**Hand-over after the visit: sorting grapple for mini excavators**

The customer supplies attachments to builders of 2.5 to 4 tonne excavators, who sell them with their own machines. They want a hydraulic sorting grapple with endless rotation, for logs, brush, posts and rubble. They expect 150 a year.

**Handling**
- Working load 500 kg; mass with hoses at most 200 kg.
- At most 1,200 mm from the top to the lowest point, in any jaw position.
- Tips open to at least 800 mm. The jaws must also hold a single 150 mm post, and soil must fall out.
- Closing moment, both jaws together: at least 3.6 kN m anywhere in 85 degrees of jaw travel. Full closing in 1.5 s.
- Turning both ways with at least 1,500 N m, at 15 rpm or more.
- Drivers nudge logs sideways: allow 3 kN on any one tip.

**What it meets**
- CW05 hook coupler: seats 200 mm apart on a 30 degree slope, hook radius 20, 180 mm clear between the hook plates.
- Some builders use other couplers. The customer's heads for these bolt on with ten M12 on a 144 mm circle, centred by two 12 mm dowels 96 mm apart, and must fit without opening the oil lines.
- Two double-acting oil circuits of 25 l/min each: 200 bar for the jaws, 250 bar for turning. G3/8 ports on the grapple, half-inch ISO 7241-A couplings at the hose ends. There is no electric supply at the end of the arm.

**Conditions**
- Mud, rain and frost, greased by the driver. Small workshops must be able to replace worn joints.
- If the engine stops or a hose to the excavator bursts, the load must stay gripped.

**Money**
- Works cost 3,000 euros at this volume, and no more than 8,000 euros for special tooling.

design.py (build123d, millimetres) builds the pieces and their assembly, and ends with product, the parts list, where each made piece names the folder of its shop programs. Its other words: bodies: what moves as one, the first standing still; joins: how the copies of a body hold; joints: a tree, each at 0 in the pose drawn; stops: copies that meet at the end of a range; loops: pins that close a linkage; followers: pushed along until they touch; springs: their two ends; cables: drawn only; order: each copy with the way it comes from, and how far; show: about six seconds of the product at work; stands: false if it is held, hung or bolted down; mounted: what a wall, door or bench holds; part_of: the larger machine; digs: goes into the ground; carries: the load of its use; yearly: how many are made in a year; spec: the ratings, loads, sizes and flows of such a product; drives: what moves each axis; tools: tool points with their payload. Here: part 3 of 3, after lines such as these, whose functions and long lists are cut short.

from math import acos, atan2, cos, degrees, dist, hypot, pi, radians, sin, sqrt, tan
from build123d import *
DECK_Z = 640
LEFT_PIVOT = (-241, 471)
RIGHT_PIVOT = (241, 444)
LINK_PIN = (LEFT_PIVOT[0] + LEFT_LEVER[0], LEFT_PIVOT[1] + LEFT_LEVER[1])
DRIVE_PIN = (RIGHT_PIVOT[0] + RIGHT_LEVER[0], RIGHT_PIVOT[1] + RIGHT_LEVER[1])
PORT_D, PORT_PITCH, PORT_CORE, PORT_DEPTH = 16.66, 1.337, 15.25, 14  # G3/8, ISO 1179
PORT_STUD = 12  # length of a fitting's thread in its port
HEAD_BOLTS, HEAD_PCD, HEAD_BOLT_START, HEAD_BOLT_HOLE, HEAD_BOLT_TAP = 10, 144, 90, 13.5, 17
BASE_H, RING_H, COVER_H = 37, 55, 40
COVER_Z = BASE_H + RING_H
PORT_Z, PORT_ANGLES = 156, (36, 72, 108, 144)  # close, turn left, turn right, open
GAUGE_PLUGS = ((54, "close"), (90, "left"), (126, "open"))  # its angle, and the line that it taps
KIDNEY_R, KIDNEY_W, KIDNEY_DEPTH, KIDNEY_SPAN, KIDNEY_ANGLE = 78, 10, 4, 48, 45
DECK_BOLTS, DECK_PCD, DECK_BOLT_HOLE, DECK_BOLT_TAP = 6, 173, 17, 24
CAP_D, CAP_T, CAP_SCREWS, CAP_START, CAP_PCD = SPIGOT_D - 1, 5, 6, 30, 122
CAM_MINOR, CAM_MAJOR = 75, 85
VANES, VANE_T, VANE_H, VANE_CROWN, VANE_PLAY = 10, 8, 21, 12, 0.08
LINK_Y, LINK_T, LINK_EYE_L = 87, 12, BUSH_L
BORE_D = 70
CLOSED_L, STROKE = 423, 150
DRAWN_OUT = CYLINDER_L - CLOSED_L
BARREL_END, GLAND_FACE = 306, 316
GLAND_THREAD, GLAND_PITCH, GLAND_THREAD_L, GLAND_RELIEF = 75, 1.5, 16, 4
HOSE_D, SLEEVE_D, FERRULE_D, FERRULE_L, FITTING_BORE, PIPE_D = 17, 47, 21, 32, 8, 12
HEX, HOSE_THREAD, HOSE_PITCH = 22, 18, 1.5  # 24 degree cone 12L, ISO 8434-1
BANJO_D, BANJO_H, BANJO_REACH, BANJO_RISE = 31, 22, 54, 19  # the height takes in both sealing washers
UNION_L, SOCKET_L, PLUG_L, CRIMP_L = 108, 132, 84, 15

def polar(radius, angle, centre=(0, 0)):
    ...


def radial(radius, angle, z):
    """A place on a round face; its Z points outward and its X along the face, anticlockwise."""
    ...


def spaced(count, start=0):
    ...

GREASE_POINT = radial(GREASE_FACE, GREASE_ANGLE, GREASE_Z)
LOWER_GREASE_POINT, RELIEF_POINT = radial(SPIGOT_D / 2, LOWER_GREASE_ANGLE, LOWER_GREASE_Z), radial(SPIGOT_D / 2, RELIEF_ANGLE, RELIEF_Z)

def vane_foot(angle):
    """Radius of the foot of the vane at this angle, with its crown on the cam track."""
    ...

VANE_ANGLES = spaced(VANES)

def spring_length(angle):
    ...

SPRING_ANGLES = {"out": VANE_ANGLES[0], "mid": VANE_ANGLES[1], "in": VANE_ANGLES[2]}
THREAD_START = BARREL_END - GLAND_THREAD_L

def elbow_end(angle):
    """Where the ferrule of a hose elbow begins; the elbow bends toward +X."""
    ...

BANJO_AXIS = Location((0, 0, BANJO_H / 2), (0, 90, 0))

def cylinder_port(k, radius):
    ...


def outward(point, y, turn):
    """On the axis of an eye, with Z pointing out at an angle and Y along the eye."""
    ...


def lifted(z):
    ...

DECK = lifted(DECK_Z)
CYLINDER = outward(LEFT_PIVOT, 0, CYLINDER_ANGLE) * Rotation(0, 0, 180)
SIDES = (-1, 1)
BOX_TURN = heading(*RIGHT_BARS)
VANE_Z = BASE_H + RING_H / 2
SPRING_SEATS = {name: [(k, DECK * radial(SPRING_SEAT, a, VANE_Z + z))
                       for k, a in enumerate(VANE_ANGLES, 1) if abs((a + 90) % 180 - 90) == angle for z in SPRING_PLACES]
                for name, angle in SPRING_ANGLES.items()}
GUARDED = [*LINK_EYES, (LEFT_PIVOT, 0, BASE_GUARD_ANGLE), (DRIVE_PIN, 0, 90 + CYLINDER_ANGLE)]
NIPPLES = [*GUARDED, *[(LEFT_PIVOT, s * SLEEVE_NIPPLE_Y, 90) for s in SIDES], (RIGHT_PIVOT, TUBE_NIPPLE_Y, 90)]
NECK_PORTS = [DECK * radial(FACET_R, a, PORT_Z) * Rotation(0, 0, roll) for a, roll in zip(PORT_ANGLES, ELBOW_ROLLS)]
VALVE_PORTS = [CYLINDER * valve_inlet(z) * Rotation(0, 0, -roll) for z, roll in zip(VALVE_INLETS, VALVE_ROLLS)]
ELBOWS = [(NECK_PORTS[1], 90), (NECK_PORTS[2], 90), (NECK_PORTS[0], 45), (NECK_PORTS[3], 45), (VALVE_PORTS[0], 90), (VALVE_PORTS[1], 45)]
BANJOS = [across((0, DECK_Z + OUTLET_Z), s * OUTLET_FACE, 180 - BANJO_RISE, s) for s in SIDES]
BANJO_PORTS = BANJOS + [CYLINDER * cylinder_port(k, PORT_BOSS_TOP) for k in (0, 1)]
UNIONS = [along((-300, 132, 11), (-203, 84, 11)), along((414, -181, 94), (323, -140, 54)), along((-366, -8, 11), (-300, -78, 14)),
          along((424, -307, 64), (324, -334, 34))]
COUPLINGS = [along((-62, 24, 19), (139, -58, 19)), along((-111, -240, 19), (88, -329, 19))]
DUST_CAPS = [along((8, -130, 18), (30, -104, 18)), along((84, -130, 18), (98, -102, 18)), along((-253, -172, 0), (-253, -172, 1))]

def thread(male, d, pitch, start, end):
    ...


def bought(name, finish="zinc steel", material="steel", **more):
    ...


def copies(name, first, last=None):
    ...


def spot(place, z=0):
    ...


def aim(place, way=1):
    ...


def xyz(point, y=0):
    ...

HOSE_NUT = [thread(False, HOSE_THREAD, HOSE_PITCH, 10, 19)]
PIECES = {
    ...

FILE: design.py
    "Adapter": bought("straight adapter G3/8 to 12L with captive seal",
                      threads=[thread(True, PORT_D, PORT_PITCH, 0, -PORT_STUD), thread(True, HOSE_THREAD, HOSE_PITCH, 8, 19)]),
    "Elbow 90": bought("hose end DKOL 12L 90 degrees, DN10", threads=HOSE_NUT),
    "Elbow 45": bought("hose end DKOL 12L 45 degrees, DN10", threads=HOSE_NUT),
    "Banjo": bought("banjo hose end G3/8, DN10"),
    "Banjo bolt": bought("banjo bolt G3/8", threads=[thread(True, PORT_D, PORT_PITCH, -BANJO_H + 2, -BANJO_H - PORT_STUD)]),
    "Banjo washer": bought("sealing washer DIN 7603 A 17x21x1.5", "copper", "copper"),
    "Hose union": bought("screwed hose union 12L, DN10"),
    "Coupling socket": bought("quick coupling ISO 7241-A 1/2 with hose ends"),
    "Coupling plug": bought("quick coupling ISO 7241-A 1/2 with hose ends"),
    "Dust cap": bought("dust cap for quick coupling 1/2", "#d8283c plastic", "PVC"),
}

PIECES["Barrel"]["threads"] = [thread(False, GLAND_THREAD, GLAND_PITCH, THREAD_START, BARREL_END)]
PIECES["Gland"]["threads"] = [thread(True, GLAND_THREAD, GLAND_PITCH, THREAD_START, BARREL_END - 3)]

# ---------------------------------------------------------------- What moves as one
LINK_NAMES = ("front link", "rear link")
CHEEKS = ["Left cheek-1", "Right cheek-1"]
FRAME = ["Deck-1", "Front plate-1", "Rear plate-1", "Belly plate-1", "Badge-1", *copies("Pivot sleeve", 2), "Pivot tube-1"]
VANE_SPRINGS = [(f"Vane spring {name}-{n}", k, place, spring_length(SPRING_ANGLES[name])) for name, seats in SPRING_SEATS.items()
                for n, (k, place) in enumerate(seats, 1)]
VANE_SETS = {k: [name for name, vane, *_ in VANE_SPRINGS if vane == k] for k in range(1, VANES + 1)}  # the springs in each vane's pockets
BODIES = {
    "head": ["Head plate-1", *CHEEKS, "Rotator shaft-1"],
    "body": [*FRAME, "Rotator cover-1", "Cam ring-1", "Rotator base-1", "Upper bearing cup-1", "Lower bearing cup-1", "Face wiper-1",
             *copies("Upper rotary seal", 2), *copies("Rotary seal", 4),
             *copies("Face O-ring", 2), *copies("Ring dowel", 8), *copies("Tie screw", 12), "Cap O-ring-1", "Bottom cap-1",
             *copies("Cap screw", CAP_SCREWS), *copies("Deck bolt", DECK_BOLTS), "Data plate-1", *copies("Drive rivet", 4), *copies("Bush", 9, 14),
             *copies("Grease nipple", 7, 11), *copies("Banjo", 2), *copies("Banjo bolt", 2), *copies("Banjo washer", 2),
             *copies("Banjo washer", 5, 6), "Relief valve-1"],
    "left jaw": [*copies("Left tine", 4), *copies("Left bar", 2), *copies("Link boss", 2), "Half moon-1", "Left stop-1", "Left pivot pin-1",
                 *copies("Link pin", 2), "Pin screw-1", *copies("Pin screw", 4, 5), "Pin nut-1", *copies("Circlip", 2), *copies("Shim", 4),
                 *copies("Shim", 9, 10)],
    "right jaw": [*copies("Right tine", 2), "Middle tine-1", *copies("Right bar", 2), *copies("Drive boss", 2), *copies("Pivot boss", 2),
                  "Right stop-1", "Half moon-2", "Right pivot pin-1", "Drive pin-1", *copies("Pin screw", 2, 3), *copies("Pin nut", 2, 3),
                  *copies("Shim", 5, 8), *copies("Box plate", 4)],
    "barrel": ["Barrel-1", "End cap-1", "Base eye-1", *copies("Port boss", 2), "Gland-1", "Gland O-ring-1", "Back-up ring-1", "Rod guide-1", "Rod seal-1",
               "Rod wiper-1", "Nipple guard-5", "Grease nipple-5", *copies("Bush", 5, 6), "Check valve-1", *copies("Adapter", 5, 6),
               "Elbow 90-3", "Elbow 45-3", *copies("Banjo bolt", 3, 4), *copies("Banjo washer", 3, 4), *copies("Banjo washer", 7, 8)],
    "rod": ["Rod-1", "Rod eye-1", "Piston-1", "Piston O-ring-1", "Piston seal-1", *copies("Piston guide", 2), "Piston nut-1", "Nipple guard-6",
            "Grease nipple-6", *copies("Bush", 7, 8)],
    **{name: [f"Link plate-{k}", *[c for piece in ("Link eye", "Nipple guard", "Grease nipple", "Bush") for c in copies(piece, 2 * k - 1, 2 * k)]]
       for k, name in enumerate(LINK_NAMES, 1)},
    "hose ends": [*copies("Hose union", 4), *copies("Coupling socket", 2), *copies("Coupling plug", 2), *copies("Dust cap", 3)],
    **{f"vane {k}": [f"Vane-{k}", *springs] for k, springs in VANE_SETS.items()},
}


def joined(kind, hub, *others):
    return [[hub, other, kind] for other in others]


BUSH_SEATS = [*copies("Link eye", 4), *[seat for seat in ("Base eye-1", "Rod eye-1", "Pivot tube-1", *copies("Pivot sleeve", 2)) for _ in SIDES]]
# All welds are MAG welds, made in fixtures that space the plates. Each bar has a 6 mm fillet all round at each tine, and a plug weld at its ends
# The box plates follow when the bars are welded, and are welded all round with a throat of 5 mm
JOINS = [
    *joined("weld", "Head plate-1", *CHEEKS),
    *joined("weld", "Front plate-1", "Deck-1", "Belly plate-1", "Pivot tube-1", "Pivot sleeve-1", "Badge-1"),
    *joined("weld", "Rear plate-1", "Deck-1", "Belly plate-1", "Pivot tube-1", "Pivot sleeve-2"),
    *[join for bar in copies("Left bar", 2) for join in joined("weld", bar, *copies("Left tine", 4))],
    *joined("weld", "Left tine-1", "Link boss-1", "Half moon-1"),
    *joined("weld", "Left tine-4", "Link boss-2", "Left stop-1"),
    *[join for bar in copies("Right bar", 2) for join in joined("weld", bar, *copies("Right tine", 2), "Middle tine-1", *copies("Box plate", 4))],
    *joined("weld", "Middle tine-1", *copies("Box plate", 4)),
    *joined("weld", "Right tine-1", "Drive boss-1", "Pivot boss-1", "Box plate-1", "Box plate-3"),
    *joined("weld", "Right tine-2", "Drive boss-2", "Pivot boss-2", "Right stop-1", "Box plate-2", "Box plate-4"),
    *joined("weld", "Right stop-1", "Half moon-2"),
    *[[f"Link plate-{(k + 1) // 2}", f"Link eye-{k}", "weld"] for k in range(1, 5)],
    *[[seat, f"Nipple guard-{k}", "weld"] for k, seat in enumerate([*copies("Link eye", 4), "Base eye-1", "Rod eye-1"], 1)],
    *joined("weld", "End cap-1", "Base eye-1", "Barrel-1"),
    *joined("weld", "Barrel-1", *copies("Port boss", 2)),
    *joined("weld", "Rod-1", "Rod eye-1"),
    *[[seat, f"Bush-{k}", "press"] for k, seat in enumerate(BUSH_SEATS, 1)],
    *joined("press", "Rotator shaft-1", *copies("Head dowel", 2), "Upper bearing cone-1"),
    *joined("press", "Rotator cover-1", *copies("Ring dowel", 4), "Upper bearing cup-1", "Face wiper-1"),
    *joined("press", "Rotator base-1", *copies("Ring dowel", 5, 8), "Lower bearing cup-1"),
    *joined("press", "Rear plate-1", *copies("Drive rivet", 4)),
]

ACROSS = (0, 1, 0)
ROD_WAY = aim(CYLINDER)
HOSE_BEND, HOSE_LIFT = (0, 75, DECK_Z + PORT_Z), 110
JOINTS = [
    {"name": "rotator", "type": "hinge", "on": "head", "moves": "body", "at": (0, 0, DECK_Z), "axis": (0, 0, 1)},
    {"name": "right jaw", "type": "hinge", "on": "body", "moves": "right jaw", "at": xyz(RIGHT_PIVOT), "axis": ACROSS},
    {"name": "left jaw", "type": "hinge", "on": "body", "moves": "left jaw", "at": xyz(LEFT_PIVOT), "axis": ACROSS},
    {"name": "barrel swing", "type": "hinge", "on": "body", "moves": "barrel", "at": xyz(LEFT_PIVOT), "axis": ACROSS},
    {"name": "stroke", "type": "slide", "on": "barrel", "moves": "rod", "at": spot(CYLINDER, GLAND_FACE), "axis": ROD_WAY,
     "range": [-DRAWN_OUT, STROKE - DRAWN_OUT]},
    *[{"name": name, "type": "hinge", "on": "right jaw", "moves": name, "at": xyz(DRIVE_PIN, s * LINK_Y), "axis": ACROSS}
      for name, s in zip(LINK_NAMES, SIDES)],
    *[{"name": f"vane {k}", "type": "slide", "on": "head", "moves": f"vane {k}", "at": spot(DECK * radial(CAM_MINOR, a, VANE_Z)),
       "axis": (*polar(1, a), 0),
       "range": [CAM_MINOR - VANE_H - vane_foot(a), CAM_MAJOR - VANE_H - vane_foot(a)]} for k, a in enumerate(VANE_ANGLES, 1)],
    {"name": "hose ends", "type": "turn-slide", "on": "head", "moves": "hose ends", "at": HOSE_BEND, "axis": (0, -1, 0), "about": (-1, 0, 0),
     "range": {"slide": [0, 720], "turn": [0, HOSE_LIFT]}, "loose": True},
]
LOOPS = [{"between": ["rod", "right jaw"], "at": xyz(DRIVE_PIN), "axis": ACROSS},
         *[{"between": [name, "left jaw"], "at": xyz(LINK_PIN, s * LINK_Y), "axis": ACROSS} for name, s in zip(LINK_NAMES, SIDES)]]


# ---------------------------------------------------------------- Hoses
def mouth(body, place, z, way=1):
    """A hose's end at a fitting; way is 1 if the hose runs on along the fitting's Z."""
    return [body, spot(place, z), aim(place, way)]


def run(body, points):
    """Points along a hose, each heading from the one before it to the one after it."""
    ways = [Vector(points[min(k + 1, len(points) - 1)]) - Vector(points[max(k - 1, 0)]) for k in range(len(points))]
    return [[body, tuple(point), tuple(way.normalized())] for point, way in zip(points, ways)]


def hanging(points):
    """A run from the neck: past its first two points it is lifted with the hose ends."""
    return run("head", points)[:2] + run("hose ends", points)[2:]


def beside(points, offset):
    return [(x, y + offset, z) for x, y, z in points]


def hose(*through, d=HOSE_D, finish="black rubber"):
    return {"d": d, "finish": finish, "through": list(through)}


def hoop(place, radius, d, finish):
    """A ring of cord round the Z of a place among the stored hose ends."""
    points = [place * Rotation(0, 0, a) * Location((radius, 0, 0), (-90, 0, 0)) for a in (*spaced(6), 360)]
    return hose(*[mouth("hose ends", point, 0) for point in points], d=d, finish=finish)


def elbow_mouth(body, k, way=1):
    place, angle = ELBOWS[k]
    return mouth(body, place * elbow_end(angle), FERRULE_L, way)


RIGHT_SLEEVE = [(102, 80, 793), (160, 72, 784), (217, 73, 764), (293, 60, 712), (360, 22, 650), (412, -26, 583), (459, -71, 504), (498, -112, 425),
                (521, -151, 340), (529, -186, 243), (518, -211, 150)]
LEFT_SLEEVE = [(-102, 79, 792), (-156, 70, 779), (-197, 85, 742), (-238, 106, 698), (-283, 131, 630), (-337, 169, 533), (-389, 212, 434),
               (-424, 233, 337), (-436, 241, 239), (-438, 222, 110)]
# The short hoses to the valve bend no tighter than 55 mm
FRONT_LOOP = [(-51, -121, 678), (-105, -131, 695), (-143, -125, 692), (-170, -111, 670), (-177, -92, 637), (-161, -72, 608), (-120, -49, 588)]
REAR_LOOP = [(-51, 121, 678), (-105, 113, 684), (-158, 86, 688), (-186, 45, 675), (-191, 10, 640), (-166, -12, 604)]
PAIR = HOSE_D / 2 + 2
TETHER = {"d": 5, "finish": "#d8283c plastic"}
TETHER_EYES = [((-371, -35, 14), 12), ((122, -20, 24), 12), ((419, -322, 44), 12), ((320, -453, 3), 5)]
CABLE_TIES = [COUPLINGS[0] * lifted(FERRULE_L - 3), COUPLINGS[0] * lifted(SOCKET_L + PLUG_L - FERRULE_L + 3), UNIONS[3] * lifted(FERRULE_L - 5)]
# Supply: the carrier's two double-acting circuits with their relief valves, 25 l/min each.
# No electrics; the carrier's safety lever stops all motion.
#   Turning, 250 bar: inner neck ports -> shaft channels -> ring grooves -> kidney and foot ports in cover and base -> vanes.
#   Jaws, 200 bar: outer neck ports -> shaft channels -> ring grooves in the base -> banjos -> short hoses -> check valve -> cylinder.
#   The rear banjo feeds the cylinder's cap end and closes the jaws; the front one opens them.
CABLES = [
    hose(elbow_mouth("head", 0), *hanging(beside(RIGHT_SLEEVE, PAIR))[1:], mouth("hose ends", UNIONS[1], CRIMP_L)),
    hose(elbow_mouth("head", 2), *hanging(beside(RIGHT_SLEEVE, -PAIR))[2:], mouth("hose ends", UNIONS[3], CRIMP_L)),
    hose(elbow_mouth("head", 1), *hanging(beside(LEFT_SLEEVE, PAIR))[1:],
         *run("hose ends", [(-438, 232, 110), (-403, 200, 40), (-357, 170, 16)])[1:2], mouth("hose ends", UNIONS[0], CRIMP_L)),
    hose(elbow_mouth("head", 3), *hanging(beside(LEFT_SLEEVE, -PAIR))[2:],
         *run("hose ends", [(-438, 212, 110), (-446, 154, 46), (-432, 102, 18), (-400, 36, 11)])[1:3], mouth("hose ends", UNIONS[2], CRIMP_L)),
    *[hose(*hanging(points), d=SLEEVE_D, finish="black fabric") for points in (RIGHT_SLEEVE, LEFT_SLEEVE)],
    *[hose(mouth("hose ends", UNIONS[2 * k], UNION_L - CRIMP_L), mouth("hose ends", place, CRIMP_L)) for k, place in enumerate(COUPLINGS)],
    *[hose(mouth("hose ends", UNIONS[2 * k + 1], UNION_L - CRIMP_L), mouth("hose ends", place, SOCKET_L + PLUG_L - CRIMP_L, -1))
      for k, place in enumerate(COUPLINGS)],
    hose(mouth("body", BANJOS[0] * BANJO_AXIS, BANJO_REACH), *run("body", FRONT_LOOP)[1:-1], elbow_mouth("barrel", 5, -1)),
    hose(mouth("body", BANJOS[1] * BANJO_AXIS, BANJO_REACH), *run("body", REAR_LOOP)[1:-1], elbow_mouth("barrel", 4, -1)),
    hose(*run("hose ends", [(-56, 6, 10), (20, -36, 4), (70, -66, 8), spot(DUST_CAPS[1], 39)]), **TETHER),
    hose(*run("hose ends", [(111, -16, 22), (107, -22, 7), (98, -44, 3), (56, -72, 4), spot(DUST_CAPS[0], 39)]), **TETHER),
    hose(*run("hose ends", [(-362, -43, 14), (-330, -82, 20), (-292, -128, 34), spot(DUST_CAPS[2], 39)]), **TETHER),
    hose(*run("hose ends", [(411, -331, 44), (392, -355, 28), (355, -406, 8), (323, -449, 3)]), **TETHER),
    hose(*run("hose ends", [(28, -322, 22), (27, -400, 8), (26, -483, 3)]), **TETHER),
    *[hoop(Location(centre), radius, 3.5, TETHER["finish"]) for centre, radius in TETHER_EYES],
    *[hoop(place, FERRULE_D / 2 + 1.5, 3, "black plastic") for place in CABLE_TIES],
]


# ---------------------------------------------------------------- Order of assembly
def put(names, way=None, travel=0, **more):
    return {"put": [names] if isinstance(names, str) else names, **({"from": tuple(way), "travel": travel} if way else {}), **more}


def group(name, *steps):
    return {"group": name, "steps": list(steps)}


ABOVE, BELOW, FRONT, REAR, LEFT, RIGHT = (0, 0, 1), (0, 0, -1), (0, -1, 0), (0, 1, 0), (-1, 0, 0), (1, 0, 0)
BASE_WAY = aim(CYLINDER, -1)


def greased(k):
    return put(f"Grease nipple-{k}", aim(outward(*NIPPLES[k - 1])), 25)


def guarded(k):
    return put(f"Nipple guard-{k}", aim(outward(*GUARDED[k - 1])), 20)


def bushed(k):
    return [put(f"Bush-{k}", FRONT, 45), put(f"Bush-{k + 1}", REAR, 45)]


def on_ports(name, *numbers):
    return [put(f"{name}-{k}", aim(BANJO_PORTS[(k - 1) % 4]), 45) for k in numbers]


def link_steps(k):
    eyes = (2 * k - 1, 2 * k)
    return group(LINK_NAMES[k - 1], put(f"Link plate-{k}"), put(copies("Link eye", *eyes), FRONT, 45), *[guarded(n) for n in eyes],
                 put(copies("Bush", *eyes), FRONT, 45), *[greased(n) for n in eyes])


ORDER = [
    group("frame", put("Deck-1"), put("Front plate-1", FRONT, 30), put("Rear plate-1", REAR, 30), put("Belly plate-1", BELOW, 20),
          put("Pivot tube-1", FRONT, 280), put("Pivot sleeve-1", FRONT, 70), put("Pivot sleeve-2", REAR, 70), put("Badge-1", FRONT, 10), *bushed(9),
          put("Bush-11", FRONT, 95), put("Bush-12", FRONT, 45), put("Bush-13", REAR, 95), put("Bush-14", REAR, 45), *[greased(k) for k in (7, 8, 9)],
          put("Data plate-1", REAR, 10), put(copies("Drive rivet", 4), REAR, 12)),
    group("coupler head", put("Head plate-1"), put("Left cheek-1", LEFT, 20), put("Right cheek-1", RIGHT, 20)),
    group("left jaw", put("Left bar-1"), put("Left tine-2", FRONT, 140), put("Left bar-2", FRONT, 260), put("Left tine-3", REAR, 140),
          put("Left tine-1", FRONT, 25), put("Left tine-4", REAR, 25), put(copies("Link boss", 2), (1, 0, -1), 90), put("Half moon-1", FRONT, 20),
          put("Left stop-1", REAR, 20)),
    group("right jaw", put("Middle tine-1"), put(copies("Right bar", 2), FRONT, 170), put("Right tine-1", FRONT, 25), put("Right tine-2", REAR, 25),
          put(copies("Box plate", 2), xyz(polar(1, BOX_TURN - 90)), 60), put(copies("Box plate", 3, 4), xyz(polar(1, BOX_TURN + 90)), 60),
          put(copies("Drive boss", 2), LEFT, 90), put("Pivot boss-1", FRONT, 20), put("Pivot boss-2", REAR, 20), put("Right stop-1", REAR, 20),
          put("Half moon-2", REAR, 20)),
    link_steps(1),
    link_steps(2),
    group("gland", put("Gland-1"), put("Rod guide-1", ROD_WAY, 60), put("Rod seal-1", BASE_WAY, 50), put("Rod wiper-1", ROD_WAY, 15),
          put("Back-up ring-1", BASE_WAY, 30), put("Gland O-ring-1", BASE_WAY, 30)),
    group("piston", put("Piston-1"), put("Piston seal-1", BASE_WAY, 30), put("Piston guide-1", BASE_WAY, 20), put("Piston guide-2", ROD_WAY, 20)),
    group("rod", put("Rod-1"), put("Rod eye-1", ROD_WAY, 30), guarded(6), *bushed(7), greased(6), put("@gland", BASE_WAY, 280),
          put("Piston O-ring-1", BASE_WAY, 60), put("@piston", BASE_WAY, 70), put("Piston nut-1", BASE_WAY, 25)),
    group("cylinder", put("Barrel-1"), put("End cap-1", BASE_WAY, 20), put("Base eye-1", BASE_WAY, 30), guarded(5),
          *[put(f"Port boss-{k + 1}", aim(CYLINDER * cylinder_port(k, 0)), 15) for k in (0, 1)], *bushed(5), greased(5), put("@rod", ROD_WAY, 270),
          *on_ports("Banjo washer", 3, 4), put("Check valve-1", aim(BANJO_PORTS[2]), 40), *on_ports("Banjo washer", 7, 8),
          *on_ports("Banjo bolt", 3, 4), put(copies("Adapter", 5, 6), aim(VALVE_PORTS[0]), 20), put("Elbow 90-3", aim(VALVE_PORTS[0]), 20),
          put("Elbow 45-3", aim(VALVE_PORTS[1]), 20)),
    group("cover", put("Rotator cover-1"), put("Upper rotary seal-1", ABOVE, 35), put("Upper rotary seal-2", BELOW, 15),
          put(copies("Ring dowel", 4), BELOW, 20), put("Face O-ring-1", BELOW, 10), put("Upper bearing cup-1", ABOVE, 30),
          put("Face wiper-1", ABOVE, 15), put("Grease nipple-10", aim(GREASE_POINT), 25)),
    group("base", put("Rotator base-1"), put("Rotary seal-2", ABOVE, 25), put("Rotary seal-1", ABOVE, 15), put("Rotary seal-3", BELOW, 70),
          put("Rotary seal-4", BELOW, 55), put(copies("Ring dowel", 5, 8), ABOVE, 20), put("Face O-ring-2", ABOVE, 10),
          put("Lower bearing cup-1", BELOW, 50)),
    # On the bench a band clamp draws the vanes into the rotor, and the ring pushes the band off as it goes on. The springs then hold the set together
    group("motor", put("Rotor-1"),
          *[put(names, (*polar(1, a), 0), 40) for k, a in enumerate(VANE_ANGLES, 1) for names in (VANE_SETS[k], f"Vane-{k}")],
          put("Cam ring-1", ABOVE, 65)),
    # The rotator is stacked on its shaft, which stands on its neck
    put("Rotator shaft-1"),
    put(copies("Channel plug", 4), ABOVE, 20),
    put(copies("Channel plug", 5, 7), BELOW, 20),
    *[put(f"Gauge plug-{k}", (*polar(1, a), 0), 15) for k, (a, _) in enumerate(GAUGE_PLUGS, 1)],
    put("Upper bearing cone-1", BELOW, 200),
    put("@cover", BELOW, 200),
    put("@motor", BELOW, 160),
    put("@base", BELOW, 110),
    put(copies("Tie screw", 8), ABOVE, 170),
    put(copies("Tie screw", 9, 12), BELOW, 170),
    put("Setting ring-1", BELOW, 55),
    put("Lower bearing cone-1", BELOW, 50),
    put("Lock washer-1", BELOW, 25),
    put("Shaft nut-1", BELOW, 25),
    put("Cap O-ring-1", BELOW, 10),
    put("Bottom cap-1", BELOW, 10),
    put(copies("Cap screw", CAP_SCREWS), BELOW, 20),
    put("@frame", BELOW, 70),
    put(copies("Deck bolt", DECK_BOLTS), BELOW, 330),
    put("Relief valve-1", aim(RELIEF_POINT), 15),
    put("Grease nipple-11", aim(LOWER_GREASE_POINT), 15),
    put("@cylinder", path=[(0, 0, -9), (-520, 0, 0)]),
    *[put(f"@{name}", (*xyz(polar(1, 210)),), 620) for name in LINK_NAMES],
    put("@left jaw", (-1, 0, -0.3), 250),
    put(copies("Shim", 2), ABOVE, 90),
    put(copies("Shim", 3, 4), BELOW, 90),
    put("Left pivot pin-1", REAR, 400),
    put("Link pin-1", FRONT, 150),
    put("Link pin-2", REAR, 150),
    put("Shim-9", REAR, 15),
    put("Shim-10", FRONT, 15),
    put(copies("Circlip", 2), (1, 0, -1), 120),
    put("@right jaw", RIGHT, 200),
    put(copies("Shim", 5, 6), BELOW, 90),
    put(copies("Shim", 7, 8), (1, 0, 1), 90),
    put(["Right pivot pin-1", "Drive pin-1"], REAR, 360),
    put(copies("Pin nut", 3), FRONT, 25),
    put([*copies("Pin screw", 3), "Pin screw-5"], REAR, 25),
    put("Pin screw-4", FRONT, 25),
    *on_ports("Banjo washer", 1, 2),
    *on_ports("Banjo", 1, 2),
    *on_ports("Banjo washer", 5, 6),
    *on_ports("Banjo bolt", 1, 2),
    *[put(f"Adapter-{k}", aim(place), 25) for k, place in enumerate(NECK_PORTS, 1)],
    *[put(name, aim(NECK_PORTS[k]), 25) for name, k in (("Elbow 45-1", 0), ("Elbow 45-2", 3), ("Elbow 90-1", 1), ("Elbow 90-2", 2))],
    put(copies("Head dowel", 2), ABOVE, 25),
    put("@coupler head", ABOVE, 110),
    put(copies("Head washer", HEAD_BOLTS), ABOVE, 15),
    put(copies("Head bolt", HEAD_BOLTS), ABOVE, 55),
    put(copies("Hose union", 4), ABOVE, 30),
    put(copies("Coupling socket", 2), ABOVE, 45),
    *[put(f"Coupling plug-{k}", aim(place), 30) for k, place in enumerate(COUPLINGS, 1)],
    put(copies("Dust cap", 3), ABOVE, 45),
]

JAW_BAR, TURN_BAR, PAYLOAD_KG = 200, 250, 500
CLOSING_N = round(JAW_BAR / 10 * radians(45) * BORE_D**2, -2)

product = {
    "name": "Hydraulic sorting grapple with rotator",
    "yearly": 150,
    "part_of": "mini excavator",
    "stands": False,
    "mounted": CHEEKS,
    "digs": [*copies("Left tine", 4), *copies("Right tine", 2), "Middle tine-1"],
    "pieces": PIECES,
    "bodies": BODIES,
    "joins": JOINS,
    "joints": JOINTS,
    "loops": LOOPS,
    "stops": [{"joint": "stroke", "at": -DRAWN_OUT, "between": ["Rod-1", "End cap-1"]},
              {"joint": "stroke", "at": STROKE - DRAWN_OUT, "between": ["Piston-1", "Gland-1"]}],
    "followers": [{"joint": f"vane {k}", "between": [f"Vane-{k}", "Cam ring-1"], "toward": 1} for k in range(1, VANES + 1)],
    "springs": [{"copy": name, "from": ["head", spot(place)], "to": [f"vane {k}", spot(place, length)]} for name, k, place, length in VANE_SPRINGS],
    # The motor takes 550 cm3 a turn: 2200 N m at 250 bar, less 180 for the four sealing vanes, 120 for the seals and 20 for the bearings.
    # At 20 rpm it sweeps 11 l/min, and leaks 6 to 7 more at full pressure.
    "drives": [{"joint": "rotator", "by": ["Cam ring-1", "Vane-1"], "rated": 1850, "peak": 1850, "speed": 120},
               {"joint": "stroke", "by": ["Barrel-1", "Piston-1"], "rated": CLOSING_N, "peak": CLOSING_N, "speed": 108}],
    "tools": [{"on": "Middle tine-1", "at": (420, 0, 10), "payload_kg": PAYLOAD_KG}],
    "cables": CABLES,
    "order": ORDER,
    "show": [{"move": {"hose ends.turn": HOSE_LIFT}, "seconds": 0.8}, {"move": {"stroke": 145}, "seconds": 1.4},
             {"move": {"rotator": 180}, "seconds": 1.6}, {"move": {"stroke": 0}, "seconds": 1.4}, {"move": {"rotator": 360}, "seconds": 1.6}],
    "carries": [{"on": [*copies("Left tine", 4), *copies("Right tine", 2), "Middle tine-1"], "newtons": 10 * PAYLOAD_KG}],
    "spec": {"grams": 193000, "work": [{"drive": "stroke", "by": "fluid", "out": "right jaw", "travel": 85, "newtons": 3600000, "rated": CLOSING_N}],
             "mates": [["Head plate-1", "PCD 144"], ["Rotator shaft-1", "G3/8"]],
             "loads": [{"in": "Barrel-1", "bar": JAW_BAR}, {"in": "Cam ring-1", "bar": TURN_BAR}],
             "flows": [{"of": "hydraulic oil", "bar": TURN_BAR, "in": spot(NECK_PORTS[1], 5),
                        "out": (*polar(KIDNEY_R, -KIDNEY_ANGLE), DECK_Z + COVER_Z + 2), "bore": 5},
                       {"of": "hydraulic oil", "bar": TURN_BAR, "in": spot(NECK_PORTS[2], 5),
                        "out": (*polar(KIDNEY_R, KIDNEY_ANGLE), DECK_Z + BASE_H - 2), "bore": 5},
                       {"of": "hydraulic oil", "bar": JAW_BAR, "in": spot(NECK_PORTS[0], 5), "out": spot(BANJOS[1] * BANJO_AXIS, 20), "bore": 5},
                       {"of": "hydraulic oil", "bar": JAW_BAR, "in": spot(NECK_PORTS[3], 5), "out": spot(BANJOS[0] * BANJO_AXIS, 20), "bore": 5}]},
}
